# Tethered floodlight drone with its carrying case

**Who it is for**
- Work-light brands that sell it under their own names to fire services, road crews and hire firms.
- Their customers want light from above within minutes, without putting up a mast.

**Light and power**
- At least 15,000 lm from 10 m up, through a 10-hour shift.
- 230 V mains, 350 W at most. It also accepts a 48 V DC pack.

**Size and mass**
- Aircraft below 250 g without its cable: the limit of the class in which customers may fly it.
- Packed system, with everything that stands out: within 600 x 420 x 270 mm and below 10 kg.

**Handling**
- The cable is put away within a minute, with no coiling by hand.
- In use it is led off the ground beside the case, at least 0.75 m up. Whatever holds it there takes a 200 N tug or shove along its length.
- The operator can stand 1.2 m from the case.

**Safety**
- If the mains fails, the aircraft lands by itself.
- A deliberate power-off must not depend on software. A damaged control link must not make the aircraft fall.

**Environment and loads**
- Used in rain, 0 to 35 °C.
- Hard landing: 24 N upward at one corner of the aircraft.
- Van transport: 50 g shocks from any side.

**Volume and cost**
- 400 systems a year.
- Factory cost up to 1,800 euros. Tooling must pay for itself within the first year.

**The maker**
- A mid-sized equipment firm with machining, sheet-metal, printing, electronics and assembly shops, and regular suppliers of mouldings, castings, pressings, composites, rubber, cable and boards.

# The design

**What 250 g leaves for light**

I start with the light. At 100 lm/W, which a warm white LED behind a clear cover should reach, 15,000 lm needs 150 W. Well over half of that becomes heat, and heat sinks are heavy. One lamp under the belly would need a sink of its own. Four lamps under the arms can use the arms, which I need anyway and which lie in the rotors' wash. So each arm is milled from 6061 aluminium with swept fins and carries a 60 x 13 mm strip at 29 V and 1.3 A: 4 x 37.7 = 151 W. Milling suits 1,600 arms a year, because fins, wire channel and motor seat come from one bar without a tool.

The rotors are 150 mm across, with their centres 115 mm from the middle. Neighbouring motors are then 163 mm apart, which leaves nearly 13 mm between the discs. Aircraft and hanging cable weigh (0.248 + 0.12) x 9.81 = 3.6 N. Four motors at 1.65 N give 6.6 N, so nearly half the thrust is left for gusts. A motor takes 0.018 N m at full thrust, so hover needs about 0.018 x 3.6 / 6.6 = 0.010 N m, against 0.012 rated.

A hard landing puts 24 N on one motor. The arm's weakest section is at the frame's edge, where pockets leave 1 mm walls: 24 N x 79.5 mm over a 113 mm⁴ section, 4.8 mm to the outer fibre, gives 81 MPa. The alloy yields at about 275 MPa.

The rest is kept thin. The centre frame is a ring with crossed ribs in glass-filled nylon. The shells are PC-ABS, 0.9 to 1 mm thick. The power board hangs lowest, over a 30 mm fan. The flight board sits on soft grommets above the frame, away from vibration.

**Getting 210 W up a thin cable**

Hover takes 24 V x 2 A = 48 W. With the lamps and converter losses, the aircraft draws 210 W. A 2.5 mm cable with 0.33 mm² conductors has about 1.6 ohm there and back when warm. At 24 V such a cable can deliver no more than 24² / (4 x 1.6) = 90 W, so 24 V is out. At 48 V the current is 5.3 A and 39.5 V arrive. A higher voltage would allow thinner wire, but people handle this plug before every flight, so I stay at 48 V.

The reserve battery stays on the ground, where its 310 g do no harm. It holds 36 V x 1.1 Ah = 40 Wh, and twenty seconds of descent at 48 W use 0.3 Wh. The price of this is plain: it covers a lost supply, but not a severed cable. So that it hits no one, the aircraft needs a small landing battery, which a timer without a processor cuts off after the descent. Only 2 g are free, so its mass has to be worked out and saved elsewhere. Once it is proven, it covers a lost supply too, and the reserve battery can go.

Control goes through a corded handset, which needs no charging or pairing. Its two lower corner keys, held for 5 s, trip a flip-flop that cuts the cable's power without a processor. A broken cord does not trip it.

**A case that is also the ground station**

A 3 mm ABS box of this size has about 0.72 m² of skin and weighs 2.3 kg before any padding. Bead foam is shell and padding in one, and I estimate 1.8 kg for tub and lid. Wall fittings clamp through the foam on spacers and backing plates, so screws cannot crush it.

With spread rotors the aircraft needs 313 mm square; with folded blades, 185 mm. I fold them, and the deck keeps room for reel outlet, sockets, handset and pole. The deck is 3 mm carbon-faced phenolic laminate, cut on a router, so it needs no tool and its holes can change.

The mains supply and the reserve battery sit below the deck on a folded steel tray; the reel hangs from the deck itself. In a 50 g shock the loaded tray, about 2.8 kg, pushes with 1.4 kN. I don't want that in the deck screws, so four nylon feet stand in foam sockets. Sideways they bear on about 4 x 25 x 30 = 3,000 mm², which gives 0.46 MPa. Washers of 40 mm hold them from below. A drop test must confirm the foam.

For rain the mains supply is potted, the boards are coated, and well, cups and tub have drains.

**Winding and guiding the cable**

The drum has a 60 mm core and is 70 mm wide. One layer is 28 turns, about 5.5 m, so 12 m make three layers, 7.5 mm deep under 20 mm flanges. A slip ring at the end of a hollow shaft carries power and data.

The user pulls the cable out by hand, so a worm drive, which locks, is no use. A spur gear motor with a 20:30 tooth belt can be driven backward. It gives 0.18 x 1.5 = 0.27 N m at 133 rpm: 8.6 N on the bare core, 7.4 N on the full drum, and about 0.45 m/s. Twelve metres take some 27 s, plus a slow last half metre.

A telescopic pole leads the cable. Between the lid stays' feet there are 387 mm. Two tubes of that length would lead the cable at most 0.73 m up, so I use three, of 25, 20 and 16 mm. Closed, the pole is 343 mm long; drawn out, 859 mm. In its holder on the case it leads the cable about 0.88 m above the ground. O-rings on nylon pistons hold it by friction while it is being set, but a 200 N shove would slide it shut. So two spring buttons in each piston, above its O-ring, snap through the tube outside once it is drawn out, and no O-ring slides over their holes. The tubes are round, so each is turned until its buttons meet the holes; the pole is locked only when all four stand out. Each button takes 100 N. On the tube's 1 mm wall that is 100 / (4.5 x 1) = 22 MPa. In the nylon it is 100 / (6 x 5) = 3.3 MPa on average and, with the load 1.1 mm outside the button's 5 mm guide, 5.3 times as much at the edge: 18 MPa, where moist nylon yields at about 40 MPa. Nor does the shove buckle the pole: even as a 16 mm tube throughout, fixed at the foot and free at the top, it would stand π² x 70,000 x 1,331 / (4 x 859²) = 310 N. The holder is open at the top, so a 5 mm ball-lock pin goes through it and the pole's foot. Packed, the pin stays in the holder.

**Tools only where they pay**

I allow 6,000 euros for a small mould, which adds 15 euros to each of the first 400 systems. Pole holder, outlet frame, fuse well, cord cup and the satellite puck's seat, body and cap are therefore sintered from nylon powder. Thin shells, blades, clear covers and the paired drum halves and grilles justify moulds. Plain round pieces are turned from bar. Motors, supply, slip ring, gear motor, latch, hinges and connectors are bought.

**Putting it together, and getting back in**

Arms get their lamps and motors first, then go onto the frame; boards, shells and blades follow. The reel is built as a unit and hung under the deck, then the tray. Every lead is plugged in from the open sides before the deck is lowered into the tub. Inside the aircraft, motor and lamp wires run in the arms' channels, and the aramid core of the aircraft's own short lead is anchored to the frame, so no contact takes the pull.

For service, four screws below, four above and the two lower pins of the lid's stays free the whole station. A worn cable is changed from above: the outlet lifts off while the reel stays on its own four screws.

**Against the brief**

- Light: to be tested; 151 W needs 100 lm/W. That is for calm air: as the throttle rises the lamps are dimmed, to 55% at full thrust, to keep the aircraft at 210 W. In gusts the light then falls below 15,000 lm, so it needs LEDs with more lumens per watt, or the buyer must say whether such dips are allowed; that answer isn't in yet.
- Height of 10 m: met, with 12 m of cable. With more than 3 m left on the drum the light is halved, to spare the wound cable, so it is pulled out before take-off and the slack lies beside the case. A bag on the pole must keep it off the ground, where people trip, and the light must stay halved until bag and drum together hold 3 m or less, as they do at 10 m. How freely the cable leaves the bag and how warm it gets there are to be tested.
- Ten-hour shift, 0 to 35 °C: to be tested. Lamps and drum have thermistors that dim the lamps or put them out.
- Mains power: to be tested. The supply gives 6.7 A x 48 V = 322 W at most, so it must be 92% efficient to stay at 350 W.
- 48 V pack: provided for, with its own socket and 10 A fuse; to be tested.
- Aircraft below 250 g: not met yet. My estimate is 248 g without the landing battery. Its cells add some 12 g, at an assumed 4 W/g for the 48 W of hover, or 29 g if gusts call for full thrust, 24 V x 4.8 A = 115 W. That makes 260 to 277 g before switch and timer, so more than 10 g, and perhaps more than 27 g, must be saved and the first one is weighed.
- Packed size: met, 519 x 377 x 240 mm over holder, grille, handle and hinges, within 600 x 420 x 270 mm.
- Packed mass: 8.2 kg estimated, to be weighed.
- Cable away in a minute: to be tested. There is no level wind.
- Cable guide: missed for the slack, which lies on the ground until there is a bag. The pole leads the rest 0.88 m up. 200 N along the pole: met by calculation for the pole itself, to be tested on the holder, under a shove and a tug. In a shove the buttons press on the nylon with 18 MPa at most. In a tug the pin holds the foot, and the glued joints carry 0.37 MPa at most, at the small bush.
- Operator's distance: met by calculation on the left and in front of the case, near the cord's outlet. A handset held 1 m up and 0.3 m in front of the operator needs about 1.4 m there, and the cord draws out to 1.5 m; held 1.2 m up, it needs all of that. On the other two sides it is too short. Standing there would take a longer cord and a cup that holds it.
- Landing after mains failure: to be tested.
- Power-off without software, and damaged link: provided for in the circuit, to be tested. The power-off drops the aircraft, hence the 5 s. It must switch off the landing battery too, again without a processor, or the rotors run on until the timer stops them.
- Rain: to be tested.
- 24 N landing: arm met at 81 MPa; frame to be tested.
- 50 g shocks: to be tested.
- Cost and payback of the tools: not costed. Prices for all pieces and moulds must be added up against the 1,800 euros before any tool is ordered. Printed small pieces, the routed deck and bought units serve it.

**Next**

The model below has neither landing battery nor bag, and each of these three steps holds up its release:

1. Find the grams for the landing battery, then cut a cable in flight.
2. Stand the locked pole in its holder and load it both ways with 200 N.
3. Fly out of the bag, low and high, and measure how warm the cable gets in it.

design.py (build123d, millimetres) builds the pieces and their assembly, and ends with product, the parts list, where each made piece names the folder of its shop programs. Its other words: bodies: what moves as one, the first standing still; joins: how the copies of a body hold; joints: a tree, each at 0 in the pose drawn; stops: copies that meet at the end of a range; couples: gears, screws, belts and cables; cables: drawn only; order: each copy with the way it comes from, and how far; show: about six seconds of the product at work; slings: cloth or cord fast to two bodies; bends: pressed aside as the other moves; yearly: how many are made in a year; spec: the ratings, loads, sizes and flows of such a product; drives: what moves each axis; tools: tool points with their payload; balances: it walks, flies, swims or balances. Part 1 of 4:

FILE: design.py
"""Tethered floodlight quadcopter, parked in its open ground case."""

import math

from build123d import *


LOW = (Align.CENTER, Align.CENTER, Align.MIN)
HIGH = (Align.CENTER, Align.CENTER, Align.MAX)
CUT = Mode.SUBTRACT
UP, DOWN, LEFT, RIGHT, FRONT, REAR = (0, 0, 1), (0, 0, -1), (-1, 0, 0), (1, 0, 0), (0, -1, 0), (0, 1, 0)
SIDES = (-1, 1)

# ---- Foam case
CASE_L, CASE_W = 476, 346
CORNER_X, CORNER_Y, CORNER_R = 36, 25, 8  # the cut corners
FOOT_H, FOOT_X, FOOT_Y = 10, 165, 105
FLOOR = 34  # inner floor
RIM, LIP_H = 190, 8  # outer land, and the lip that the lid seats on
LIP_L, LIP_W, LIP_R, LIP_ROUND = 452, 324, 37, 2.5
ROOM_L, ROOM_W, ROOM_R = 420.6, 292.6, 22  # at the inner floor
DRAFT = 1
BEVEL = 20  # round the tub's bottom and the lid's top
LID_H, LID_WALL_H, LID_ROOM_H, LID_OPEN = 50, 30, 34, 100
LID_PAD, LID_SEAT = 20, 10  # depth of the pads in the lid; height of their faces
LID_RIBS, LID_RIB_PITCH, LABEL_L, LABEL_W = 9, 20, 170, 126
NOTCH_Y, NOTCH_W = -30, 39  # lets a cord out of the closed case
PANEL_Z, PANEL_H = (40, 116), 68  # sunk panels in the cut corners
MAGNET_X, MAGNET_Y, MAGNET_D, MAGNET_H = 231, -96, 8, 3
MAGNET_SINK = 3  # the lid's magnets lie this deep, so that each pulls with 3 N
ANCHOR_D, ANCHOR_PILOT, ANCHOR_L, ANCHOR_THREAD = 16, 11.5, 28, 13  # spiral anchors, which cut their own thread in the foam
DRAIN_D, DRAINS = 8, [*[(sx * 198, sy * 110) for sx in SIDES for sy in SIDES], *[(s * 80, 0) for s in SIDES]]  # rain leaves between the feet
SOCKET_D, SOCKET_PAD, SOCKET_LOW = 26.2, 50, 14  # four pads of the floor take the tray's feet
STEAM_D, STEAM_DEEP, STEAM_PITCH, STEAM_ROWS = 7, 0.3, 22, (164, 181)  # the mould's steam vents leave their marks on the inner walls
BADGE_L, BADGE_H, BADGE_Z = 62, 28, 142  # sunk field over the handle
BOSS_D, BOSS_HOLE = 10, 10.5
INSERT_D, INSERT_L = 5.6, 8  # M4, heat-set: the core, under a 6.3 knurl that melts in
SPACER_D, SPACER_BORE, TUB_SPACER, LID_SPACER = 8, 4.3, 14, 34  # the screws clamp on these, and squeeze the foam by 1.2 or more
LEAF_T, HINGE_BOSS, LATCH_BOSS, HANDLE_BOSS, HOLDER_BOSS, WALL_BOSS = 3, 7, 5, 10, 10, 11
BOLT_Z = 20  # hinge and latch screws, from the split
HINGE_X, HINGE_Y, HINGE_W, HINGE_PITCH = 120, 174, 41, 28
LATCH_W, LATCH_PITCH, LATCH_SINK, KNOB_D, KNOB_H = 70, 54, 4, 40, 21
HANDLE_X, HANDLE_Z = 82, 108
HOLDER_Y, HOLDER_Z = -96, (82, 164)
VENT_Y, VENT_Z, VENT_L, VENT_H, VENT_D = 70, 90, 100, 76, 57
VENT_HOLES = [(sx * 40, sy * 28) for sx in SIDES for sy in SIDES]
FAN_S, FAN_T, FAN_PITCH, FAN_WALL, FAN_WALL_W = 60, 25, 50, 183.5, 66  # the fan stands on an upright of the tray
BACKING_X, BACKING_L, REAR_BACKING_L, SMALL_BACKING_L = -15, 132, 288, 56  # front, rear and small backing plates
STAY_X, STAY_Y, STAY_PITCH, STAY_PIN, STAY_END = 200, 108, 30, 8, 25

# ---- Deck
PLATE = 3  # every laminate plate
DECK, DECK_L, DECK_W, DECK_R = 152, 424, 296, 24
UNDER, DECK_NOTCH = DECK - PLATE, 2.5
DECK_SCREWS = [(sx * 173, sy * 137) for sx in SIDES for sy in SIDES]
PILLARS = [(-6, 103), (-6, -98), (191, 12), (191, -44)]
PILLAR_D, PILLAR_L = 10, 100
OUTLET = (-80, 3)
OUTLET_L, OUTLET_W, OUTLET_H, SLOT_L, SLOT_W = 94, 74, 5, 70, 26
OUTLET_SCREWS = [(sx * 41, sy * 30) for sx in SIDES for sy in SIDES]
REEL_SCREWS = [(sx * 30, y) for sx in SIDES for _, y in OUTLET_SCREWS[:2]]  # under the outlet, so that it lifts off while the reel stays
SKIRT_L, SKIRT_W, OUTLET_RIBS = 80, 32, 40
ROLLER_D, ROLLER_L, ROLLER_Y, ROLLER_Z, AXLE_D = 10, 69.4, 7, -2.1, 4
HATCH, HATCH_L, HATCH_W, HATCH_PITCH = (89, 95), 84, 40, 96
HATCH_EAR = 8  # the thumb screws, behind the hatch's middle
THUMB_NECK, THUMB_THREAD, THUMB_FREE = 9.5, 4.5, 5  # loosened, they stay in the hatch's tapped holes and lift it
FUSE_L, FUSE_W, FUSE_DEPTH = 60, 34, 13  # room for fingers round the fuse's cap
FUSE_DRAINS = [(8, -13), (26, -6)]  # they drip onto the potted supply, beside the mains lead
DRIP_D = 4  # drains of the cups that hang in the deck
CUP_D, CUP_DEPTH, CUP_WALL, CUP_OUTLET = 50, 100, 2, 9  # stores the handset's cord under the white grommet
STORE_R, STORE_PITCH, STORE_TURNS = 16, 22, 3  # as the cord lies in it
STOW_D, STOW_SEAT = 12, 12.3  # magnets that keep handset and puck in place
DC_FUSE, DC_FUSE_L = (-196, -14), 36
MAINS, DC_PORT, SERVICE = (181, -16), (-196, 37), (-32, -112)
INDICATOR, REWIND = (-117, -88), (-86, -88)
WHITE_GROMMET, BLACK_GROMMET = (-176, -92), (-203, -63)
DOME, TETHER_D, TETHER_L, PLUG_D, PLUG_L = (-6, -17), 2.5, 12000, 10, 32
PUCK, PUCK_D, PUCK_STEM, SEAT_DEPTH = (135, -104), 49, 38, 12
PARK = (105, -17)  # the aircraft's centre
KEEPERS = [((72, 43), 248), ((-72, -43), 232)]  # turn buttons, from the aircraft's centre, and their headings
WELL_R, WELL_ARM, WELL_TAIL, TAIL_L = 42.5, 26, 22, 59
WELL_DEEP, WELL_SHALLOW, CRADLE_WALL = 41, 11, 2
WELL_DRAIN_R, WELL_DRAIN_TURNS, DRIP_LIP = 35.5, (-55, 0, 55), 4  # the well drains onto the potted supply, well away from the ground board

# ---- Reel and tray
REEL_Z = 90
CHEEK_T, CHEEK_X, CHEEK_W, CHEEK_LOW, CHEEK_TAB = 2, 50, 104, 50, 20
CHEEK_PILLARS = [(-45, -42), (45, -42)]
DRUM_CORE, DRUM_W, DRUM_FLANGE, DRUM_WALL, DRUM_HUB, DRUM_PCD = 60, 70, 100, 2.5, 14, 38
SHAFT_D, SHAFT_MID, SHAFT_FLAT, SHAFT_BORE = 8, 10, 9, 5
SHAFT_SEAT, SHAFT_SLOT_W = 7.97, 3  # the bearings slide on, and retaining compound holds them
END_PLAY, CLIP_AT = 0.2, DRUM_HUB + 0.15  # before each bearing; from the drum's middle to each E clip
SHAFT_LEFT, SHAFT_RIGHT, SHOULDER, SHAFT_BORE_END, SHAFT_SLOT = -76, 59, 44, 24, (28, 39)
BEARING_D, BEARING_W, BEARING_SEAT = 22, 7, 21.99
HOUSING_D, HOUSING_FLANGE, HOUSING_T, HOUSING_PCD = 27, 44, 3.5, 35
RING_STANDOFF, RING_FLANGE, RING_STUB, SLEEVE = 15, 2.4, 9, (53, 68)  # a soft sleeve turns the slip ring's rotor, and takes up the offset
TROUGH_L, TROUGH_W, TROUGH_FLOOR, CONNECTOR_L = 22, 18, 18, 20  # the tether's inner end plugs in in a trough of the drum's core, which the outlet's opening bares
DRUM_EYE, DRUM_EYE_D, DRUM_SLIT, PROBE_TURN = (22.5, 0), 5, 3.4, -90
PROBE_HOLE, PROBE_HOLE_D = (-12, 0), 2.5
BELT_C, BELT_W, PULLEY_X, PULLEY_MID = 74.85, 9, 56.5, 13.85  # HTD 3M, 225 long, on 20 and 30 teeth
GEARBOX_OFF, GEARBOX_PCD, GEAR_MOTOR_L, BELT_SET = 7, 31, 67, 3  # the motor slides in slots to tension the belt
TRAY_T, TRAY_X, TRAY_Y, TRAY_TONGUE = 2, (-16, 178), 112, 199
TRAY = UNDER - PILLAR_L
TRAY_FEET, TRAY_FOOT_D, TRAY_FOOT_L = [(x, s * 62) for x in (-2, 166) for s in SIDES], 25, 32  # they pass the tray's weight into the foam, whichever way the case falls
FLOOR_WASHER_D, FLOOR_WASHER_T = 40, 1.5  # drawn up against the feet, they squeeze the foam by 1
RESERVE, RESERVE_W, RESERVE_L, RESERVE_H, RESERVE_EAR, RESERVE_LEAD = (45, 56), 62, 80, 42, 11, (12, 34)  # lands the aircraft when the mains fails
RESERVE_HOLES = [(sx * 24, sy * 46) for sx in SIDES for sy in SIDES]
SUPPLY_X, SUPPLY_L, SUPPLY_W, SUPPLY_H, SUPPLY_FOOT, SUPPLY_GLAND = 120, 190, 77, 40, 2, 8
SUPPLY_HOLES = [(sx * 26, sy * 102) for sx in SIDES for sy in SIDES]
GROUND_BOARD, GROUND_L, GROUND_W, STANDOFF_L = (38, -56), 72, 100, 8
GROUND_HOLES = [(sx * 32, sy * 46) for sx in SIDES for sy in SIDES]
EARTH = (169, -40)
GROUND_PLUGS = {"supply": (20, -43), "battery": (-20, -43), "tether": (0, 43), "drum": (-20, 45), "reel motor": (-31, 31), "rewind": (-31, 13), "handset": (-31, -8), "puck": (-31, -30),
                "fan": (31, -30), "service": (31, 2), "reserve": (17, 43)}

# ---- Aircraft; z = 0 is the middle of the arms
ARM_Z, ARM_R = 148, 115
BODY_R, BELLY, SHELL = 39, -40, 1
TOP_WALL = 0.9  # of the upper shell and the cap
PLATFORM, CAP_R, CAP_H, VENT_RING, BRIDGE_W = 23.5, 24, 21.5, (27.6, 29.8), 11
COLLAR_W, COLLAR_H, COLLAR_END = 17, 5.4, 44
PIPS, PIP_L, PIP_W = [(180, 35, 18), (90, 38.2, 9)], 4, 2  # heading, radius and height of the pips on the left bridge and at the nose
POST_R, CAP_POST, POST_D, PILOT = 26.5, 16.2, 4.6, 1.8
FRAME_R, FRAME_BORE, FRAME_T, STACK, STACK_LOW = 31, 24.5, 3.5, 25.5, -4
RIB_T, RIB_LOW, RIB_END, ARM_PLAY = 1.7, -1.5, 35.5, 0.15  # two ribs run from each arm's root to the opposite one
DAMPER_D, DAMPER_WAIST, DAMPER_LIP, DAMPER_SQUEEZE = 5.5, 4, 1.6, 0.2  # the flight board floats in four grommets
EYELET_D, EYELET_FLANGE = 3, 0.3  # the stack's screws clamp on these, inside the grommets
POWER_D, POWER_DROP, CONTROLLER_T, FLIGHT_S, BOARD_T = 66, 7, 1.6, 38, 1.2  # the power board hangs under the stack with its parts downward
POWER_Z = STACK_LOW - CONTROLLER_T - POWER_DROP
COOLER_S, COOLER_T, COOLER_PITCH, COOLER_THROAT, COOLER_HUB = 30, 7, 24, 28.5, 15  # fan in the belly
EYE_AT, EYE_TURN, EYE_LUG, CORE_D = 23, 259, 5.4, 0.8  # a lug inside the frame's ring takes the tail lead's aramid core
SPINE_W, SPINE_H, ROOT, PAD_R, PAD_T = 13, 7, 25, 11, 2.5
ROOT_SCREWS = [(27.5, 3.8), (33, -3.8)]
FIN_W, FIN_H, FIN_X, FIN_PITCH, FIN_GAP, FIN_GAPS = 24, 5, 45, 3.7, 1.5, 14
GROOVE_Y, GROOVE_W, GROOVE_X, GROOVE_DEEP = 3.75, 3, (52, 98), 5.7
CHANNEL_W, CHANNEL_END, CHANNEL_DEEP = 2.5, 107, 6
ARM_POCKETS = [(26, 31, -1), (29.5, 46, 1), (35, 51, -1), (99, 103.5, 1)]
POCKET_WALL, POCKET_R, PAD_SINK_D, PAD_SINK = 1, 1.5, 19, 1
STRIP_X, STRIP_L, STRIP_T, STRIP_HOLES = 75, 60, 0.8, [(-27, -3.8), (27, 3.8)]
COVER_T, LENS_L, LENS_H, THERMAL_T = 1.2, 47, 4.2, 0.2
MOTOR_D, MOTOR_H, MOTOR_PCD, PIVOT_R = 19, 13, 9, 5
HUB_D, HUB_H, PIVOT_L = 6.6, 2.4, 2.7
# Blade sections: distance from the pivot, leading edge, trailing edge, pitch angle, thickness
BLADE = [(2.2, 2, -2, 0, 1.8), (7, 3.6, -4.2, 10, 1.7), (13, 5.2, -9, 18, 1.6), (20, 6, -11.8, 19, 1.5), (32, 5.8, -10.4, 15.5, 1.3), (44, 5.2, -8.1, 12.5, 1.2),
         (55, 4.6, -6.1, 10.5, 1.1), (64, 4.1, -4.6, 9, 1.1), (68, 3.3, -3.6, 9, 1.1), (70, 1.6, -1.8, 9, 1)]
BLADE_EDGE = 0.6
# Rotors: the arm's heading, hand (1 anticlockwise), the bell's turn, and the headings of the folded blades
ROTORS = [(45, 1, -30, (225, 225.5)), (135, -1, 18, (-51, -51)), (225, 1, 81, (37, 29)), (315, -1, 62, (131, 131))]
TAIL_X, TAIL_PLUG = -4, (-60, -22)
LAMP_PADS = {"plus": -21.2, "minus": 21.2, "red": -17, "blue": 16.2, "hot": 18.3}  # along the strip, over the channel
LED_COLUMNS, LED_PITCH, LED_ROW = 5, 6.5, 2.9
FLIGHT_PLUGS = {"power": (-15, 0), "motors": (15, 0.5), "satellite": (0, 15)}
LAMP_PLUG = (25.6, 10.4)  # on the power board, one beside each arm
POWER_PLUGS = {"tether": (0, 17), "motors": (0, -17), "flight": (-19, 0), "fan": (19, 5.5)}

# ---- Pole; z runs from its foot
POLE = (-181, 121.5, 169)
GRIP_D, GRIP_BORE, GRIP_L, FOOT_CHAMFER = 28, 24.4, 165, 1.5
TUBES = [(25, 2, 313), (20, 30, 320), (16, 63, 321)]  # diameter, from, to
TUBE_WALL, GLUE, SLIDE, BORE_PLAY = 1, 0.25, 0.25, 0.4
PISTON_H, SPIGOT_H, COLLAR_SPIGOT, RING_CORD = 18, 15, 12, 2
BUTTON_D, BUTTON_L, BUTTON_NOSE, BUTTON_NOSE_D, BUTTON_Z, BUTTON_OUT = 6, 7.5, 2.5, 4.5, 13, 2.1  # two in each piston, above its O-ring, lock the drawn-out tube
FOOT_PIN_D, FOOT_PIN_L, FOOT_PIN_Z = 5, 40, 7  # keeps the pole in its holder
LEAD_L, LEAD_ANGLE, LEAD_MOUTH_R, LEAD_BLEND_R = 1.8, 15, 0.2, 2  # lead-in to ISO 3601-2 in the tubes that an O-ring enters
HEAD_Z, HEAD_D, HEAD_T, HEAD_L, HEAD_RISE, EYE_R = 322, 29, 11, 43, 20, 35
RING_D, RING_WIRE, RING_GATE, CLIP_X = 34, 3.5, 70, 15

# ---- Handset
HANDSET, HANDSET_TURN = (-158.5, 0), -2.3
HAND_W, HAND_L, HAND_H, HAND_SPLIT, HAND_WALL = 39, 133, 17, 8.5, 2.4
HAND_BOARD, HAND_SEAT = 9, 3.5
HAND_MAGNETS, HAND_SKIN = [(0, -40), (0, 48)], 1.4  # each pulls with 4 N through skin and deck
HAND_SCREWS = [(sx * 12, y) for sx in SIDES for y in (32.5, -55)]
SCREEN_Y, SCREEN_L, SCREEN_W = 49, 32, 24
DIMPLE, DIMPLE_D = (11.5, 29.5), 1.2
PAD_Y, PAD_D, KEY_D, ROCKER_L, KEY_H = 16, 26, 8.6, 21.6, 0.9
DISH_R, DISH_DEEP = 14, 0.35
KEYS = [(0, -7), (0, -20), (0, -32), (-11, -32), (11, -32)]
ROCKERS = [(-11, -13.5), (11, -13.5)]
SWITCHES = [*KEYS, *[(x, y + s * 6.5) for x, y in ROCKERS for s in SIDES], (0, PAD_Y), (-9.5, PAD_Y), (9.5, PAD_Y), (0, PAD_Y - 9.5), (0, PAD_Y + 9.5)]
SWITCH_H, KEY_GAP, HAND_CORD_PADS, HAND_DISPLAY_PADS = 1.6, 0.25, (0, -58.5), (0, 35)  # Omron B3U-1000P
KEYPAD_FEET = [(s * 15.4, y) for s in SIDES for y in (-38, -26, 1, 8)]

# ---- Coiled cords: their middle lines
PUCK_CORD = [(120, -136, 159), (60, -136, 159), (0, -135, 159), (-79, -129, 159), (-128, -120, 159), (-154, -110, 161), (-180, -105.5, 162), (-197, -111, 160), (-201, -124, 159), (-192, -135, 159), (-176, -139, 159), (-160, -137, 159), (-146, -131, 159)]
HAND_CORD = [(*WHITE_GROMMET, 140), (*WHITE_GROMMET, 146), (*WHITE_GROMMET, 151), (-173.5, -91.7, 158), (-167, -91, 161.5), (-160, -91, 161), (-152, -92, 158.5), (-143, -94, 156.8)]


def sin(degrees):
    return math.sin(math.radians(degrees))


def cos(degrees):
    return math.cos(math.radians(degrees))


def tan(degrees):
    return math.tan(math.radians(degrees))


def polar(r, degrees):
    return r * cos(degrees), r * sin(degrees)


def aim(point, way, side=None):
    """A place whose z axis points along way."""
    return Plane(origin=point, x_dir=side, z_dir=way).location


def section(*points):
    """A closed outline; (r, z) points to revolve about z, or (x, y) to extrude."""
    with BuildSketch() as outline:
        Polygon(*points, align=None)
    return outline.sketch if outline.sketch.faces()[0].normal_at().Z > 0 else Sketch([-outline.sketch.faces()[0]])


def oblong(length, width, r=0):
    """A rectangle with corners of radius r; with r half its width, a slot or a disc."""
    with BuildSketch() as outline:
        if 2 * r == width == length:
            Circle(r)
        elif 2 * r == width:
            SlotOverall(length, width)
        elif r:
            RectangleRounded(length, width, r)
        else:
            Rectangle(length, width)
    return outline.sketch


def turned(*points):
    """A solid of revolution about z, from (r, z) points."""
    with BuildPart() as body:
        with BuildSketch(Plane.XZ):
            Polygon(*points, align=None)
        revolve(axis=Axis.Z)
    return body.part


def drafted(outline, z, height, angle):
    """An outline at z, raised (or sunk, for a negative height) with sides that lean in by angle."""
    face = (Pos(0, 0, z) * outline).faces()[0]
    return Solid.extrude_taper(face if height > 0 else -face, (0, 0, height), angle)


def peg(d, z, height, angle=DRAFT):
    """A round boss or core pin of diameter d at z, which narrows over its height."""
    return turned((0, z), (d / 2, z), (d / 2 - abs(height) * tan(angle), z + height), (0, z + height))


def inner_x(z):
    return ROOM_L / 2 + (z - FLOOR) * tan(DRAFT)


def inner_y(z):
    return ROOM_W / 2 + (z - FLOOR) * tan(DRAFT)


# ======================================================================== Foam case
def case_outline(inset=0):
    x, y = CASE_L / 2 - inset, CASE_W / 2 - inset
    cx, cy = CORNER_X - inset * 0.7, CORNER_Y - inset * 0.5
    with BuildSketch() as outline:
        Polygon((cx - x, -y), (x - cx, -y), (x, cy - y), (x, y - cy), (x - cx, y), (cx - x, y), (-x, y - cy), (-x, cy - y), align=None)
        fillet(outline.vertices(), CORNER_R)
    return outline.sketch


def fitting_seats(way):
    """Seats of the hinges and the latch, from the split upward (1) or downward (-1)."""
    with BuildPart() as seats:
        with Locations(*[(s * HINGE_X, HINGE_Y, 0) for s in SIDES]):
            with Locations((0, 0, way * LID_WALL_H / 2)):
                Box(HINGE_W + 1, 6, LID_WALL_H)
            with Locations((0, 0, way * 2.5)):
                Box(HINGE_W + 1, 10, 5)  # knuckle
        with Locations((0, -CASE_W / 2, way * LID_WALL_H / 2)):
            Box(LATCH_W + 1, 2 * LATCH_SINK, LID_WALL_H)
    return seats.part


HINGE_END, LATCH_END = HINGE_Y - LEAF_T - HINGE_BOSS, CASE_W / 2 - LATCH_SINK - LATCH_BOSS
HINGE_BOLTS = [s * HINGE_X + t * HINGE_PITCH / 2 for s in SIDES for t in SIDES]
LATCH_BOLTS = [s * LATCH_PITCH / 2 for s in SIDES]
HANDLE_BOLTS = [s * HANDLE_X + t * HINGE_PITCH / 2 for s in SIDES for t in SIDES]
HOLDER_BOLTS = [(HOLDER_Y + s * HINGE_PITCH / 2, z) for z in HOLDER_Z for s in SIDES]


def tub_room():
    """The inside of the tub, with the four pedestals that carry the deck and the four sockets that hold the tray."""
    with BuildPart() as room:
        add(drafted(oblong(ROOM_L, ROOM_W, ROOM_R), FLOOR, RIM + LIP_H + 1 - FLOOR, -DRAFT))
        with Locations(*[(x, y + math.copysign(7, y), 0) for x, y in DECK_SCREWS]):
            add(drafted(oblong(44, 50, 8), FLOOR - 1, UNDER - FLOOR + 1, DRAFT), mode=CUT)
        with Locations(*DECK_SCREWS):
            add(peg(ANCHOR_PILOT, UNDER, -ANCHOR_L - 1, 0.5))
        with Locations(*TRAY_FEET):
            add(peg(SOCKET_PAD, FLOOR, TRAY - TRAY_T - FLOOR, 5), mode=CUT)
            add(peg(SOCKET_D, TRAY - TRAY_T, SOCKET_LOW - TRAY + TRAY_T))
    return room.part


def bolt_hole(boss, spacer):
    """From a wall's outer face: room for a fitting's boss, then a bore that grips and centres the spacer."""
    with BuildPart() as hole:
        add(peg(BOSS_HOLE, 0, boss + 0.5, 0.6))
        add(peg(SPACER_D + 0.1, boss, spacer + 4, 0.5))
    return hole.part


def steam_marks():
    """Two staggered rows above the deck, on the walls wherever no backing plate covers them."""
    walls = [(FRONT, inner_y, ROOM_L, BACKING_X, BACKING_L), (REAR, inner_y, ROOM_L, 0, REAR_BACKING_L), (LEFT, inner_x, ROOM_W, HOLDER_Y, SMALL_BACKING_L), (RIGHT, inner_x, ROOM_W, 0, 0)]
    with BuildPart() as marks:
        for out, reach, length, plate_at, plate_l in walls:
            for row, z in enumerate(STEAM_ROWS):
                count = int((length - 2 * ROOM_R - STEAM_D) / STEAM_PITCH) + 1 - row
                places = [STEAM_PITCH * (k - (count - 1) / 2) for k in range(count)]
                along, middle = Vector(RIGHT if out[1] else REAR), Vector(out) * (reach(z) + STEAM_DEEP) + Vector(0, 0, z)
                with Locations(*[aim(middle + along * at, out) for at in places if not plate_l or abs(at - plate_at) > plate_l / 2 + STEAM_D]):
                    Cylinder(STEAM_D / 2, 1, align=HIGH)
    return marks.part


def lip_outline():
    with BuildSketch() as outline:
        RectangleRounded(LIP_L, LIP_W, LIP_R)
        with Locations((-LIP_L / 2, NOTCH_Y)):
            Rectangle(60, NOTCH_W + 2, mode=CUT)
        fillet(outline.vertices().group_by(Axis.X)[0].filter_by(lambda v: abs(v.Y - NOTCH_Y) < NOTCH_W), 8)
    return outline.sketch


def make_tub():
    # Expanded polypropylene
    with BuildPart() as tub:
        loft([Pos(0, 0, FOOT_H) * case_outline(BEVEL), Pos(0, 0, FLOOR) * case_outline()], ruled=True)
        extrude(Pos(0, 0, FLOOR) * case_outline(), RIM - FLOOR)
        add(drafted(lip_outline(), RIM, LIP_H, 14))
        with GridLocations(2 * FOOT_X, 2 * FOOT_Y, 2, 2):
            add(drafted(oblong(40, 40, 10), FOOT_H, -FOOT_H, 20))
        add(tub_room(), mode=CUT)
        fillet(tub.edges().group_by(Axis.Z)[-1], LIP_ROUND)
        add(steam_marks(), mode=CUT)
        with Locations(*DRAINS):
            add(peg(DRAIN_D + 1, FOOT_H, FLOOR - FOOT_H), mode=CUT)
        with Locations(*TRAY_FEET):  # room for the floor's washers
            add(peg(FLOOR_WASHER_D + 2, FOOT_H, SOCKET_LOW - FOOT_H, 5), mode=CUT)
        with Locations(aim((0, -CASE_W / 2, BADGE_Z), REAR, RIGHT)):
            add(drafted(oblong(BADGE_L, BADGE_H, 4), 0, 1.5, 10), mode=CUT)
        with Locations((0, 0, RIM)):
            add(fitting_seats(-1), mode=CUT)
        with Locations((-CASE_L / 2, NOTCH_Y, 0)):
            add(drafted(oblong(80, NOTCH_W + 3), RIM + LIP_H + 1, -LIP_H - 4, 8), mode=CUT)
        for sx in SIDES:
            for sy in SIDES:
                edge = [(sx * (CASE_L / 2 - CORNER_X * t), sy * (CASE_W / 2 - CORNER_Y * (1 - t))) for t in (0.15, 0.85)]
                panel = section(*[(x, y - sy * 3) for x, y in edge], *[(x, y + sy * 3) for x, y in edge[::-1]])
                for z in PANEL_Z:
                    extrude(Pos(0, 0, z) * panel, PANEL_H, UP, mode=CUT)
        with Locations(*[(s * MAGNET_X, MAGNET_Y, RIM) for s in SIDES]):
            Cylinder(MAGNET_D / 2 + 0.05, MAGNET_H, align=HIGH, mode=CUT)
        with Locations(*[aim((x, CASE_W / 2, RIM - BOLT_Z), FRONT) for x in HINGE_BOLTS]):
            add(bolt_hole(CASE_W / 2 - HINGE_END, TUB_SPACER), mode=CUT)
        with Locations(*[aim((x, -CASE_W / 2, RIM - BOLT_Z), REAR) for x in LATCH_BOLTS]):
            add(bolt_hole(CASE_W / 2 - LATCH_END, TUB_SPACER), mode=CUT)
        with Locations(*[aim((x, -CASE_W / 2, HANDLE_Z), REAR) for x in HANDLE_BOLTS]):
            add(bolt_hole(HANDLE_BOSS, TUB_SPACER), mode=CUT)
        with Locations(*[aim((-CASE_L / 2, y, z), RIGHT) for y, z in HOLDER_BOLTS]):
            add(bolt_hole(HOLDER_BOSS, TUB_SPACER), mode=CUT)
        with Locations(*[aim((s * CASE_L / 2, VENT_Y + y, VENT_Z + z), (-s, 0, 0)) for s in SIDES for y, z in VENT_HOLES]):
            add(bolt_hole(WALL_BOSS, TUB_SPACER), mode=CUT)
        with Locations(*[aim((s * CASE_L / 2, VENT_Y, VENT_Z), (-s, 0, 0)) for s in SIDES]):
            add(peg(VENT_D + 1, 0, 30), mode=CUT)
    return tub.part


LID_PAD_Y = inner_y(RIM) - LID_PAD


def lid_room():
    """The inside of the lid: the seat for the tub's lip, and pads for hinges, latch and stays."""
    seat = LIP_H + 0.5
    with BuildPart() as room:
        add(drafted(oblong(2 * inner_x(RIM), 2 * inner_y(RIM), DECK_R), 0, LID_ROOM_H, DRAFT))
        for x, y, length, width, z in [(0, -LID_PAD_Y - 20, 116, 40, seat), *[(s * HINGE_X, LID_PAD_Y + 20, 92, 40, seat) for s in SIDES], *[(s * (STAY_X + 7), 0, 40, 56, LID_SEAT) for s in SIDES]]:
            with Locations((x, y, 0)):
                add(drafted(oblong(length, width, 8), z, LID_ROOM_H, -DRAFT), mode=CUT)
        add(drafted(oblong(LIP_L + 1, LIP_W + 1, LIP_R + 0.5), 0, seat, 14))
        with Locations(*[(s * STAY_X, t * STAY_PITCH / 2) for s in SIDES for t in SIDES]):
            add(peg(ANCHOR_PILOT, LID_SEAT, ANCHOR_L + 1, 0.5))
        with Locations(*[(s * MAGNET_X, MAGNET_Y, 0) for s in SIDES]):
            Cylinder(MAGNET_D / 2 + 0.05, MAGNET_H + MAGNET_SINK, align=LOW)
    return room.part


def make_lid():
    # Expanded polypropylene
    with BuildPart() as lid:
        extrude(case_outline(), LID_WALL_H)
        loft([Pos(0, 0, LID_WALL_H) * case_outline(), Pos(0, 0, LID_H) * case_outline(BEVEL)], ruled=True)
        add(lid_room(), mode=CUT)
        add(fitting_seats(1), mode=CUT)
        with BuildSketch(Plane.XY.offset(LID_H)):  # grooves between the ribs, round the label's field
            with GridLocations(0, LID_RIB_PITCH, 1, LID_RIBS):
                Rectangle(CASE_L, 7)
            Rectangle(LABEL_L + 16, LABEL_W + 16, mode=CUT)
            RectangleRounded(LABEL_L, LABEL_W, 6)
        extrude(amount=-3, mode=CUT)
        for x, y, length in [(0, -CASE_W / 2, 130), *[(s * HINGE_X, CASE_W / 2, 76) for s in SIDES]]:  # finger notches
            with Locations((x, y, 0)):
                add(drafted(oblong(length, 52, 8), LID_H, LID_WALL_H + 6 - LID_H, 15), mode=CUT)
        with Locations(*[aim((x, CASE_W / 2, BOLT_Z), FRONT) for x in HINGE_BOLTS]):
            add(bolt_hole(CASE_W / 2 - HINGE_END, LID_SPACER), mode=CUT)
        with Locations(*[aim((x, -CASE_W / 2, BOLT_Z), REAR) for x in LATCH_BOLTS]):
            add(bolt_hole(CASE_W / 2 - LATCH_END, LID_SPACER), mode=CUT)
    return lid.part


CLEAR_M3, CLEAR_M4, CLEAR_M6, SINK_M4 = 3.4, 4.5, 6.6, 9  # clearance holes and ISO 10642 countersinks
REAR_BACKING_HOLES = [(x, 0) for x in HINGE_BOLTS]
FRONT_BACKING_HOLES = [(x - BACKING_X, 0) for x in LATCH_BOLTS]
SMALL_BACKING_HOLES = [(s * HINGE_PITCH / 2, 0) for s in SIDES]
LID_BACKING_HOLES = [(x, 0) for x in LATCH_BOLTS]
FAN_HOLES = [(sx * FAN_PITCH / 2, sy * FAN_PITCH / 2) for sx in SIDES for sy in SIDES]


def backing(length, width, holes):
    # Carbon-faced laminate
    with BuildPart() as plate:
        with BuildSketch():
            RectangleRounded(length, width, 3)
        extrude(amount=PLATE)
        with Locations(*[(x, y, PLATE) for x, y in holes]):
            CounterSinkHole(CLEAR_M4 / 2, SINK_M4 / 2, counter_sink_angle=90)
    return plate.part


def make_rear_backing():
    return backing(REAR_BACKING_L, 35, REAR_BACKING_HOLES)


def make_front_backing():
    return backing(BACKING_L, 35, FRONT_BACKING_HOLES)


def make_small_backing():
    return backing(SMALL_BACKING_L, 22, SMALL_BACKING_HOLES)


def make_lid_backing():
    return backing(80, 22, LID_BACKING_HOLES)


def make_vent_backing():
    with BuildPart() as plate:
        add(backing(VENT_L, VENT_H, VENT_HOLES))
        Cylinder(VENT_D / 2, PLATE, align=LOW, mode=CUT)
    return plate.part


GRILLE_H, GRILLE_WALL = 8, 2


def grille_body(inset=0):
    return drafted(oblong(VENT_L - 2 * inset, VENT_H - 2 * inset, 5 - inset), 0, GRILLE_H - inset, 5)


def make_vent_grille():
    with BuildPart() as grille:
        add(grille_body())
        add(grille_body(GRILLE_WALL), mode=CUT)
        with BuildSketch(Plane.XY.offset(GRILLE_H)):
            with GridLocations(34, 7, 2, 9):
                SlotOverall(31, 4)
        extrude(amount=-GRILLE_WALL, mode=CUT)
        with Locations(*VENT_HOLES):
            add(peg(BOSS_D, GRILLE_H - GRILLE_WALL, GRILLE_WALL - GRILLE_H - WALL_BOSS, 0.6))
            with Locations((0, 0, -WALL_BOSS)):
                add(peg(INSERT_D + 0.05, 0, WALL_BOSS + GRILLE_H - GRILLE_WALL, 0.5), mode=CUT)
    return grille.part


HOLDER_RINGS, HOLDER_RING_H = (-24, 46), 18  # from the lower screws
HOLDER_ENDS, HOLDER_WINDOW = (-28, HOLDER_Z[1] - HOLDER_Z[0] + 12), 34
HOLDER_BORE, HOLDER_LEAD = GRIP_D + 1.2, (2, 4)
HOLDER_HOLES = [(s * HINGE_PITCH / 2, z - HOLDER_Z[0]) for s in SIDES for z in HOLDER_Z]
HOLDER_PIN = aim((FOOT_PIN_L / 2, HOLDER_RINGS[0] + 2.5 + FOOT_PIN_Z, PLATE + GRIP_D / 2 + 0.7), RIGHT)  # under the pin's head


def make_pole_holder():
    """z stands off the wall, y runs upward from the lower screws."""
    middle, bore = PLATE + GRIP_D / 2 + 0.7, HOLDER_BORE / 2
    with BuildPart() as holder:
        with Locations(*[(s * 12.5, HOLDER_RINGS[0], 0) for s in SIDES]):  # ribs from the lower ring to the upper screws
            Box(4, HOLDER_ENDS[1] - 6 - HOLDER_RINGS[0], 10, align=(Align.CENTER, Align.MIN, Align.MIN))
        with Locations((0, HOLDER_RINGS[0], middle)):  # flanks of the lower ring, for the pin
            Box(FOOT_PIN_L, HOLDER_RING_H, 12, align=(Align.CENTER, Align.MIN, Align.CENTER))
        for y in HOLDER_RINGS:
            with BuildSketch(Plane.XZ.offset(-y)):
                with Locations((0, middle)):
                    Circle(bore + 3)
                with Locations((0, 5)):
                    Rectangle(22, 8)
            extrude(amount=-HOLDER_RING_H)
            with Locations(aim((0, y + HOLDER_RING_H, middle), FRONT)):
                Cone(bore + HOLDER_LEAD[0], bore - HOLDER_LEAD[0], 2 * HOLDER_LEAD[1], align=LOW, mode=CUT)
        with BuildSketch():
            with Locations((0, sum(HOLDER_ENDS) / 2)):
                RectangleRounded(42, HOLDER_ENDS[1] - HOLDER_ENDS[0], 6)
            with Locations((0, HOLDER_WINDOW / 2)):
                RectangleRounded(14, HOLDER_WINDOW, 5, mode=CUT)
        extrude(amount=PLATE)
        with Locations(aim((0, HOLDER_RINGS[0] + 2.5, middle), REAR)):  # the lower ring keeps a floor, with a drain
            Cylinder(bore, GRIP_L, align=LOW, mode=CUT)
            Cylinder(DRIP_D / 2, HOLDER_RING_H, mode=CUT)
        with Locations(HOLDER_PIN):
            Cylinder(FOOT_PIN_D / 2 + 0.1, 3 * FOOT_PIN_L, mode=CUT)
        with Locations(*HOLDER_HOLES):
            Cylinder(BOSS_D / 2, HOLDER_BOSS, align=HIGH)
            Cylinder(INSERT_D / 2, HOLDER_BOSS, align=HIGH, mode=CUT)
    return holder.part


def make_foot_pin():
    """Its balls lock behind the holder's far flank, until its button is pressed."""
    r = FOOT_PIN_D / 2
    return turned((0, -FOOT_PIN_L - 6), (r - 0.5, -FOOT_PIN_L - 6), (r, -FOOT_PIN_L - 5.5), (r, 0), (6, 0), (6, 14), (3, 14), (3, 17), (0, 17))


def tapped_boss(length):
    with BuildPart() as boss:
        Cylinder(BOSS_D / 2, length, align=HIGH)
        Cylinder(2, length, align=HIGH, mode=CUT)  # M4
    return boss.part


def make_hinge_leaf():
    """The pin lies along x; z stands off the wall, and the leaf reaches toward -y."""
    quarter = HINGE_W / 4
    with BuildPart() as leaf:
        with BuildSketch():
            with Locations((0, -15)):
                RectangleRounded(HINGE_W, 29, 2)
        extrude(amount=-LEAF_T)
        Cylinder(4.7, HINGE_W, rotation=(0, 90, 0), mode=CUT)
        with Locations((-1.5 * quarter, 0, 0), (0.5 * quarter, 0, 0)):
            Cylinder(4.25, quarter - 0.4, rotation=(0, 90, 0))
            with Locations((0, -3.5, -1.5)):
                Box(quarter - 0.4, 4, 3)
        Cylinder(1.53, HINGE_W, rotation=(0, 90, 0), mode=CUT)
        with Locations(*[(s * HINGE_PITCH / 2, -BOLT_Z, -LEAF_T) for s in SIDES]):
            add(tapped_boss(HINGE_BOSS))
            Cylinder(2, LEAF_T, align=LOW, mode=CUT)
    return leaf.part


def make_hinge_pin():
    with BuildPart() as pin:
        Cylinder(1.5, HINGE_W - 0.4, rotation=(0, 90, 0))
    return pin.part


def latch_plate(way):
    with BuildPart() as plate:
        with BuildSketch():
            with Locations((0, way * 15)):
                RectangleRounded(LATCH_W, 29, 2)
        extrude(amount=3)
        with Locations(*[(x, way * BOLT_Z, 0) for x in LATCH_BOLTS]):
            add(tapped_boss(LATCH_BOSS))
            Cylinder(2, 3, align=LOW, mode=CUT)
    return plate.part


def make_latch_base():
    top = KNOB_H - 4.6
    with BuildPart() as base:
        add(latch_plate(-1))
        with BuildSketch(Plane.XY.offset(3)):
            Circle(KNOB_D / 2 - 3.6)
            with Locations((0, 19.5)):
                Rectangle(KNOB_D, 40, mode=CUT)
        extrude(amount=top - 3)
        add(turned((0, 3.4), (5.5, 3.4), (5.5, top), (0, top)))
        add(turned((0, 6.9), (4.1, 6.9), (4.1, 9.1), (3, 9.1), (3, KNOB_H), (0, KNOB_H)), mode=CUT)
        with BuildSketch(Plane.XY.offset(top - 4.4)):  # the quarter turn of the knob's stop pin
            with BuildLine() as way:
                CenterArc((0, 0), 11, -135, 90)
            SlotArc(way.edge(), 3.1)
        extrude(amount=5, mode=CUT)
    return base.part


def make_latch_knob():
    r, roof = KNOB_D / 2, KNOB_H - 4.5
    with BuildPart() as knob:
        add(turned((0, 7), (4, 7), (4, 9), (2.95, 9), (2.95, roof), (r - 3.5, roof), (r - 3.5, 3.5), (r, 3.5), (r, KNOB_H - 3), (r - 3, KNOB_H - 0.5), (0, KNOB_H)))
        with Locations((0, r - 1, roof)):
            Box(10, 8, roof, align=HIGH, mode=CUT)  # lets the keeper's peg in
        with Locations((*polar(11, -45), roof)):
            Cylinder(1.5, 3.5, align=HIGH)
    return knob.part


def make_latch_keeper():
    with BuildPart() as keeper:
        add(latch_plate(1))
        with BuildSketch(Plane.XY.offset(3)):
            with Locations((0, 11)):
                RectangleRounded(8.6, 9, 2)
        extrude(amount=KNOB_H - 10)
    return keeper.part


def make_handle_cap():
    """The strap's mouth faces -x."""
    with BuildPart() as cap:
        with BuildSketch() as outline:
            Rectangle(50, 32)
            fillet(outline.vertices().group_by(Axis.X)[-1], 14)
        extrude(amount=11)
        chamfer(cap.edges().group_by(Axis.Z)[-1], 2)
        with BuildSketch(Plane.XY.offset(11)):  # sunk field
            SlotOverall(38, 18)
        extrude(amount=-0.8, mode=CUT)
        with Locations((-17, 0, 3)):
            Box(16, 22.2, 5.1, align=LOW, mode=CUT)
        with Locations(*SMALL_BACKING_HOLES):
            add(tapped_boss(HANDLE_BOSS))
    return cap.part


def make_handle_strap():
    end = HANDLE_X - 9
    with BuildPart() as strap:
        with BuildSketch(Plane.XZ) as side:
            Polygon((-end, 3), (-54, 3), (-28, 18), (28, 18), (54, 3), (end, 3), (end, 8), (55, 8), (30, 25), (-30, 25), (-55, 8), (-end, 8), align=None)
            fillet(side.vertices().filter_by(lambda v: abs(v.X) < 40), 30)
        extrude(amount=11, both=True)
        with BuildSketch(Plane.XZ):  # grip sleeve
            offset(side.sketch_local, 0.6)
            Rectangle(72, 60, mode=Mode.INTERSECT)
        extrude(amount=11.6, both=True)
    return strap.part


def make_stay_foot():
    with BuildPart() as foot:
        with BuildSketch():
            SlotOverall(STAY_PITCH + 13, 13, rotation=90)
            with GridLocations(0, STAY_PITCH, 1, 2):
                Circle(2.15, mode=CUT)
        extrude(amount=1.8)
        with BuildSketch(Plane.YZ.offset(3.2), Plane.YZ.offset(-5)):
            with Locations((0, STAY_PIN)):
                Circle(4.5)
            Polygon((-8, 1), (8, 1), (4.4, STAY_PIN + 1), (-4.4, STAY_PIN + 1), align=None)
        extrude(amount=1.8)
        extrude(foot.faces().filter_by(Plane.YZ).filter_by_position(Axis.X, 4.9, 5.1), 1.5)  # the tapped cheek
        with Locations(aim((0, 0, STAY_PIN), RIGHT)):
            Cylinder(1.5, 7, align=LOW, mode=CUT)  # M3
            Cylinder(1.6, 5, align=HIGH, mode=CUT)
    return foot.part


def make_stay_terminal():
    with BuildPart() as terminal:
        add(turned((0, 5), (3, 5), (4.3, 8), (4.3, 19), (3.4, 19.5), (2.5, 21), (2.5, STAY_END), (0.75, STAY_END), (0.75, STAY_END - 8), (0, STAY_END - 8)))
        with BuildSketch(Plane.YZ):
            with Locations((0, 2)):
                SlotOverall(11, 7, rotation=90)
            Circle(1.55, mode=CUT)
        extrude(amount=3, both=True)
    return terminal.part


LID = Pos(0, HINGE_Y, RIM) * Rot(-LID_OPEN, 0, 0) * Pos(0, -HINGE_Y, 0)
STAY_LOW = Vector(0, STAY_Y, DECK + STAY_PIN)
STAY_HIGH = (LID * Pos(0, 0, LID_SEAT - STAY_PIN)).position
STAY_WAY = (STAY_HIGH - STAY_LOW).normalized()


def make_stay_cord():
    with BuildPart() as cord:
        with Locations((0, 0, STAY_END - 8)):
            Cylinder(0.75, (STAY_HIGH - STAY_LOW).length - 2 * (STAY_END - 8), align=LOW)
    return cord.part


def make_foam_anchor():
    with BuildPart() as anchor:
        add(turned((2, 0), (ANCHOR_D / 2, 0), (ANCHOR_D / 2, 4 - ANCHOR_L), (ANCHOR_PILOT / 2 - 1, -ANCHOR_L), (0, -ANCHOR_L), (0, -ANCHOR_THREAD), (2, -ANCHOR_THREAD)))
        with PolarLocations(4.5, 2):  # for the driver
            Box(3, 1.5, 3, align=HIGH, mode=CUT)
    return anchor.part


def make_fan_frame():
    with BuildPart() as frame:
        with BuildSketch(Plane.XY, Plane.XY.offset(FAN_T - 4)):
            RectangleRounded(FAN_S, FAN_S, 4.2)
            with Locations(*FAN_HOLES):
                Circle(2.15, mode=CUT)
        extrude(amount=4)
        Cylinder(FAN_S / 2 - 0.2, FAN_T, align=LOW)
        Cylinder(VENT_D / 2, FAN_T, align=LOW, mode=CUT)
        Cylinder(15.5, 3, align=LOW)
        with PolarLocations(22, 3, -90):
            Box(15, 3.8, 3, align=LOW)
    return frame.part


def make_fan_rotor():
    with BuildPart() as rotor:
        with Locations((0, 0, 3.1)):
            Cylinder(15.5, FAN_T - 4, align=LOW)
        with Locations((0, 0, 14)):
            with PolarLocations(20.5, 7):
                Box(12, 17, 1.2, rotation=(45, 0, 0))
    return rotor.part


# ======================================================================== Deck
def well_shapes(grow=0):
    """Outlines of the aircraft's well, each with its depth."""
    arm, tail, cup = WELL_ARM + 2 * grow, WELL_TAIL + 2 * grow, 2 * (WELL_R + grow)
    arms = [(Rot(0, 0, turn) * oblong(2 * ARM_R + arm, arm, arm / 2), WELL_SHALLOW) for turn in (45, 135)]
    return [*arms, (oblong(cup, cup, cup / 2), WELL_DEEP), (Pos(0, -TAIL_L / 2) * Rot(0, 0, 90) * oblong(TAIL_L + tail, tail, tail / 2), WELL_DEEP)]


def well_outline(grow, blend):
    shapes = well_shapes(grow)
    with BuildSketch() as outline:
        for shape, _ in shapes:
            add(shape)
        if blend:
            fillet(outline.vertices().filter_by(lambda v: math.hypot(v.X, v.Y) < WELL_R + grow + 0.1), blend)
    return outline.sketch


def hatch_outline(grow=0):
    with BuildSketch() as outline:
        RectangleRounded(HATCH_L + 2 * grow, HATCH_W + 2 * grow, 3 + grow)
        with Locations((0, HATCH_EAR)):
            SlotCenterToCenter(HATCH_PITCH, 12 + 2 * grow)
        fillet(outline.vertices().filter_by(lambda v: abs(abs(v.X) - HATCH_L / 2 - grow) < 0.01 and abs(v.Y - HATCH_EAR) < 6.5), 2.5 - grow)
    return outline.sketch


KEEPER_SPOTS = [(PARK[0] + x, PARK[1] + y) for (x, y), _ in KEEPERS]
STAY_HOLES = [(s * STAY_X, STAY_Y + t * STAY_PITCH / 2) for s in SIDES for t in SIDES]
OUTLET_HOLES = [(OUTLET[0] + x, OUTLET[1] + y) for x, y in OUTLET_SCREWS]
REEL_HOLES = [(OUTLET[0] + x, OUTLET[1] + y) for x, y in REEL_SCREWS]
HATCH_HOLES = [(s * HATCH_PITCH / 2, HATCH_EAR) for s in SIDES]
CLIP = (CLIP_X, POLE[1])
DECK_BORES = [(MAINS, 26.2), (DC_PORT, 20.2), (SERVICE, 16.2), (INDICATOR, 16.2), (REWIND, 16.2), (WHITE_GROMMET, 18), (BLACK_GROMMET, 8), (PUCK, PUCK_STEM + 4.4)]

def make_deck():
    # Carbon-faced laminate
    with BuildPart() as deck:
        with BuildSketch():
            RectangleRounded(DECK_L, DECK_W, DECK_R)
            for x, side, length in ((0, 1, REAR_BACKING_L), (BACKING_X, -1, BACKING_L)):  # it lifts out past the backing plates
                with Locations((x, side * (DECK_W / 2 - DECK_NOTCH + 5))):
                    RectangleRounded(length + 8, 10, 3, mode=CUT)
            with Locations((DECK_NOTCH - DECK_L / 2 - 5, HOLDER_Y)):
                RectangleRounded(10, SMALL_BACKING_L + 4, 3, mode=CUT)
            with Locations(PARK):
                add(well_outline(1, 4), mode=CUT)
            with Locations(OUTLET):
                RectangleRounded(SKIRT_L + 0.6, SKIRT_W + 0.6, 2.3, mode=CUT)
            with Locations(HATCH):
                add(hatch_outline(0.2), mode=CUT)
            for spot, d in DECK_BORES:
                with Locations(spot):
                    Circle(d / 2, mode=CUT)
            with Locations(*STAY_HOLES, *OUTLET_HOLES, *REEL_HOLES):
                Circle(CLEAR_M4 / 2, mode=CUT)
            with Locations(*KEEPER_SPOTS, CLIP):
                Circle(3.2 / 2, mode=CUT)
        extrude(amount=PLATE)
        with Locations(*[(x, y, PLATE) for x, y in DECK_SCREWS + PILLARS]):
            CounterSinkHole(CLEAR_M4 / 2, SINK_M4 / 2, counter_sink_angle=90)
    return deck.part


def cradle_body(grow):
    """The well, grown by a wall; it hangs from z = 0."""
    shapes = well_shapes(grow)
    with BuildPart() as body:
        for shape, depth in shapes:
            add(drafted(shape, 0, -depth - grow, 2))
    return body.part


# The belly fan breathes through the middle one while the aircraft is parked
WELL_DRAINS = [*[(polar(WELL_DRAIN_R, turn), 2 * DRIP_D) for turn in WELL_DRAIN_TURNS], ((0, -TAIL_L), 2 * DRIP_D), ((0, 0), COOLER_THROAT)]


def well_drains(grow=0):
    """The drains' bores, or grown by a wall their lips, from which water drips and does not creep along the underside."""
    with BuildPart() as drains:
        for spot, d in WELL_DRAINS:
            with Locations(spot):
                add(peg(d + 2 * grow, -WELL_DEEP, -CRADLE_WALL - DRIP_LIP, 2))
    return drains.part


def make_cradle():
    with BuildPart() as cradle:
        with BuildSketch():  # flange, with an ear under each turn button
            add(well_outline(CRADLE_WALL + 2.5, 0))
            with Locations(*[spot for spot, _ in KEEPERS]):
                Circle(6)
                Circle(CLEAR_M3 / 2, mode=CUT)
        extrude(amount=-CRADLE_WALL)
        add(cradle_body(CRADLE_WALL))
        add(cradle_body(0), mode=CUT)
        add(well_drains(1.5))
        add(well_drains(), mode=CUT)
    return cradle.part


def make_turn_button():
    with BuildPart() as button:
        with BuildSketch():
            with BuildLine():
                CenterArc((0, 0), 5.5, 80, 200)
                CenterArc((17.3, 0), 2.5, -80, 160)
                for s in SIDES:
                    Line(polar(5.5, s * 80), Vector(17.3, 0) + Vector(polar(2.5, s * 80)))
            make_face()
            Circle(2.1, mode=CUT)
        extrude(amount=PLATE)
    return button.part


def make_outlet_plate():
    with BuildPart() as plate:
        add(backing(OUTLET_L, OUTLET_W, OUTLET_SCREWS))
        with BuildSketch():
            RectangleRounded(SLOT_L, SLOT_W, 3)
        extrude(amount=PLATE, mode=CUT)
    return plate.part


def make_outlet_frame():
    with BuildPart() as frame:
        with BuildSketch():  # rim, ribs and screw bosses
            RectangleRounded(OUTLET_L, OUTLET_W, 3)
            RectangleRounded(OUTLET_L - 4, OUTLET_W - 4, 1, mode=CUT)
            with GridLocations(OUTLET_RIBS, 0, 2, 1):
                Rectangle(2, OUTLET_W - 2)
            with Locations(*OUTLET_SCREWS):
                Rectangle(10, 12)
                Circle(CLEAR_M4 / 2, mode=CUT)
        extrude(amount=OUTLET_H)
        with BuildSketch(Plane.XY.offset(OUTLET_H)):
            RectangleRounded(SKIRT_L, SKIRT_W, 2)
        extrude(amount=-OUTLET_H - 7)
        Box(SLOT_L, SLOT_W + 1, 20, mode=CUT)
        with Locations(*[aim((0, s * ROLLER_Y, ROLLER_Z), RIGHT) for s in SIDES]):
            Cylinder(AXLE_D / 2 + 0.15, SKIRT_L, mode=CUT)  # the deck's edge shuts the axles in
    return frame.part


ROLLER_BORE, ROLLER_CHAMFER = AXLE_D + 0.2, 1


def make_guide_roller():
    r, bore, c = ROLLER_D / 2, ROLLER_BORE / 2, ROLLER_CHAMFER
    return turned((bore, 0), (r - c, 0), (r, c), (r, ROLLER_L - c), (r - c, ROLLER_L), (bore, ROLLER_L))


def make_hatch():
    with BuildPart() as hatch:
        with BuildSketch():
            add(hatch_outline())
            with Locations(*HATCH_HOLES):
                Circle(2, mode=CUT)  # M4
        extrude(amount=PLATE)
    return hatch.part


def make_fuse_well():
    with BuildPart() as well:
        with BuildSketch():
            RectangleRounded(HATCH_L + 6, HATCH_W + 6, 6)  # shuts the whole opening, so that the hatch bares nothing live
            with Locations((0, HATCH_EAR)):
                SlotCenterToCenter(HATCH_PITCH, 18)
        extrude(amount=-2)
        with Locations(*HATCH_HOLES):
            Cylinder(BOSS_D / 2, THUMB_FREE + INSERT_L, align=HIGH)
            Cylinder(INSERT_D / 2, THUMB_FREE + INSERT_L, align=HIGH, mode=CUT)
        extrude(oblong(FUSE_L + 4, FUSE_W + 4, 10), -FUSE_DEPTH - 2)
        extrude(oblong(FUSE_L, FUSE_W, 8), -FUSE_DEPTH, mode=CUT)
        Hole(6.1)
        with Locations(*FUSE_DRAINS):
            Hole(DRIP_D / 2)
    return well.part


def make_fuse_holder():
    with BuildPart() as holder:
        add(turned((0, 10), (5.5, 10), (6, 9.5), (6, 3), (7.5, 3), (7.5, 0), (6, 0), (6, -12), (5, -12), (5, -24), (0, -24)))
        with Locations((-3, 0, -24), (3, 0, -24)):
            Box(0.5, 2.8, 6, align=HIGH)
        with Locations((0, 0, 10)):  # coin slot
            Box(12, 1.5, 1.5, align=HIGH, mode=CUT)
    return holder.part


def make_terminal_boot(body, depth, bore):
    """Stretched over a body's end and its tabs."""
    spout = aim((0, 0, 1.5 + bore / 2 - depth), RIGHT)
    with BuildPart() as boot:
        Cylinder(body / 2 + 1.5, depth, align=HIGH)
        with Locations(spout):
            Cylinder(bore / 2 + 1.2, body / 2 + 8, align=LOW)
            Cylinder(bore / 2, body / 2 + 8, align=LOW, mode=CUT)
        Cylinder(0.94 * body / 2, depth - 1.2, align=HIGH, mode=CUT)
    return boot.part


def make_dc_fuse():
    with BuildPart() as holder:
        Box(14, DC_FUSE_L, 14, align=HIGH)
        fillet(holder.edges().filter_by(Axis.Z), 3)
    return holder.part


def make_cord_cup():
    r = CUP_D / 2
    with BuildPart() as cup:
        add(turned((0, -CUP_DEPTH), (r, -CUP_DEPTH), (r, -CUP_WALL), (r + 3, -CUP_WALL), (r + 3, 0), (r - CUP_WALL, 0), (r - CUP_WALL, CUP_WALL - CUP_DEPTH), (0, CUP_WALL - CUP_DEPTH)))
        with PolarLocations(6, 3):
            Hole(DRIP_D / 2)
        with Locations(aim((0, 0, CUP_OUTLET - CUP_DEPTH), RIGHT)):
            Cylinder(2.5, CUP_D, align=LOW, mode=CUT)
    return cup.part


def make_thumb_screw():
    with BuildPart() as screw:
        with BuildSketch(Plane.XZ):
            with BuildLine():
                Polyline((7.5, 5), (7.5, 0), (1.5, 0), (1.5, -THUMB_NECK), (2, -THUMB_NECK), (2, -THUMB_NECK - THUMB_THREAD), (0, -THUMB_NECK - THUMB_THREAD), (0, 8.5))
                RadiusArc((0, 8.5), (7.5, 5), 10)
            make_face()
        revolve(axis=Axis.Z)
        with PolarLocations(7.9, 14):
            Cylinder(0.9, 7, align=LOW, mode=CUT)
    return screw.part


def make_panel_nut(thread):
    with BuildPart() as nut:
        with BuildSketch():
            RegularPolygon(thread / 2 + 1.5, 6, major_radius=False)
            Circle(thread / 2, mode=CUT)
        extrude(amount=-3)
    return nut.part


def make_push_button_body():
    with BuildPart() as body:
        add(turned((0, -3.1), (6.1, -3.1), (6.1, 2), (8.2, 2), (9, 1.2), (9, 0), (8, 0), (8, -15), (7, -15), (7, -26), (0, -26)))
        with Locations(*[(x, y, -26) for x, y in ((-4, 0), (0, 0), (4, 0), (0, -4), (0, 4))]):
            Box(0.5, 2.8, 7, align=HIGH)
    return body.part


def make_indicator():
    with BuildPart() as lamp:
        add(turned((0, -0.5), (6, -0.5), (6, 2), (8.2, 2), (9, 1.2), (9, 0), (8, 0), (8, -15), (7, -15), (7, -26), (0, -26)))
        with Locations(*[(s * 4, 0, -26) for s in SIDES]):
            Box(0.5, 2.8, 7, align=HIGH)
    return lamp.part


def make_push_button():
    return turned((0, -0.5), (6, -0.5), (6, 2), (5.7, 2.3), (0, 2.3))


FLAP_X, FLAP_Z = 19, 5  # the mains inlet's hinge


def make_mains_inlet():
    with BuildPart() as inlet:
        add(turned((0, -14), (10.5, -14), (10.5, 3.5), (14, 3.5), (14, 2), (17.5, 2), (18, 1.5), (18, 0), (13, 0), (13, -16), (11, -16), (11, -26), (0, -26)))
        with Locations((0, 0, -14)), PolarLocations(5, 3):
            Cylinder(1, 11, align=LOW)  # live, neutral and earth pins
        with Locations((0, 0, -26)), PolarLocations(6, 3):
            Box(0.8, 4.8, 7, align=HIGH)
        with Locations(*[(FLAP_X, s * 4, 0) for s in SIDES]):
            with Locations((0, 0, FLAP_Z)):
                Cylinder(2.5, 3.4, rotation=(90, 0, 0))
            Box(5, 3.4, FLAP_Z, align=LOW)
        with Locations((FLAP_X, 0, FLAP_Z)):
            Cylinder(0.9, 8, rotation=(90, 0, 0))
    return inlet.part


def make_mains_flap():
    with BuildPart() as flap:
        add(turned((0, 3.5), (15, 3.5), (15, 7), (14.2, 7.8), (8.5, 7.8), (8.5, 7.4), (0, 7.4)))
        with BuildSketch(Plane.XY.offset(5.6)):  # finger tab
            with Locations((-18, 0)):
                SlotOverall(12, 9)
        extrude(amount=2.2)
        with Locations((FLAP_X, 0, FLAP_Z)):
            Cylinder(2.3, 4.4, rotation=(90, 0, 0))
            with Locations((-3, 0, 0.6)):
                Box(6, 4.4, 3)
            Cylinder(0.95, 5, rotation=(90, 0, 0), mode=CUT)
    return flap.part


def make_dc_socket():
    with BuildPart() as socket:
        add(turned((0, -8), (8, -8), (8, 6), (11, 6), (11, 2), (14, 2), (14, 0), (10, 0), (10, -14), (8, -14), (8, -20), (0, -20)))
        with Locations((-3, 0, -20), (3, 0, -20)):
            Cylinder(1.2, 5, align=HIGH)
    return socket.part


def make_dc_cap():
    with BuildPart() as cap:
        add(turned((0, 6), (11, 6), (11, 2), (13, 2), (13, 7.5), (12, 8.5), (0, 8.5)))
        with BuildSketch(Plane.XY.offset(6.5)):  # finger tab
            with Locations((12, 0)):
                RectangleRounded(6, 9, 2)
        extrude(amount=2)
        with BuildSketch(Plane.YZ):  # the strap, folded back to the socket
            with Locations((-20, 4.6)):
                SlotOverall(15, 7)
                SlotOverall(12.2, 4.2, mode=CUT)
        extrude(amount=4, both=True)
    return cap.part


def dome():
    with BuildPart() as body:
        with BuildSketch(Plane.XZ):
            with BuildLine():
                Polyline((0, 10.5), (0, 0), (13.5, 0), (13.5, 1.5))
                RadiusArc((13.5, 1.5), (0, 10.5), -14.7)
            make_face()
        revolve(axis=Axis.Z)
    return body.part
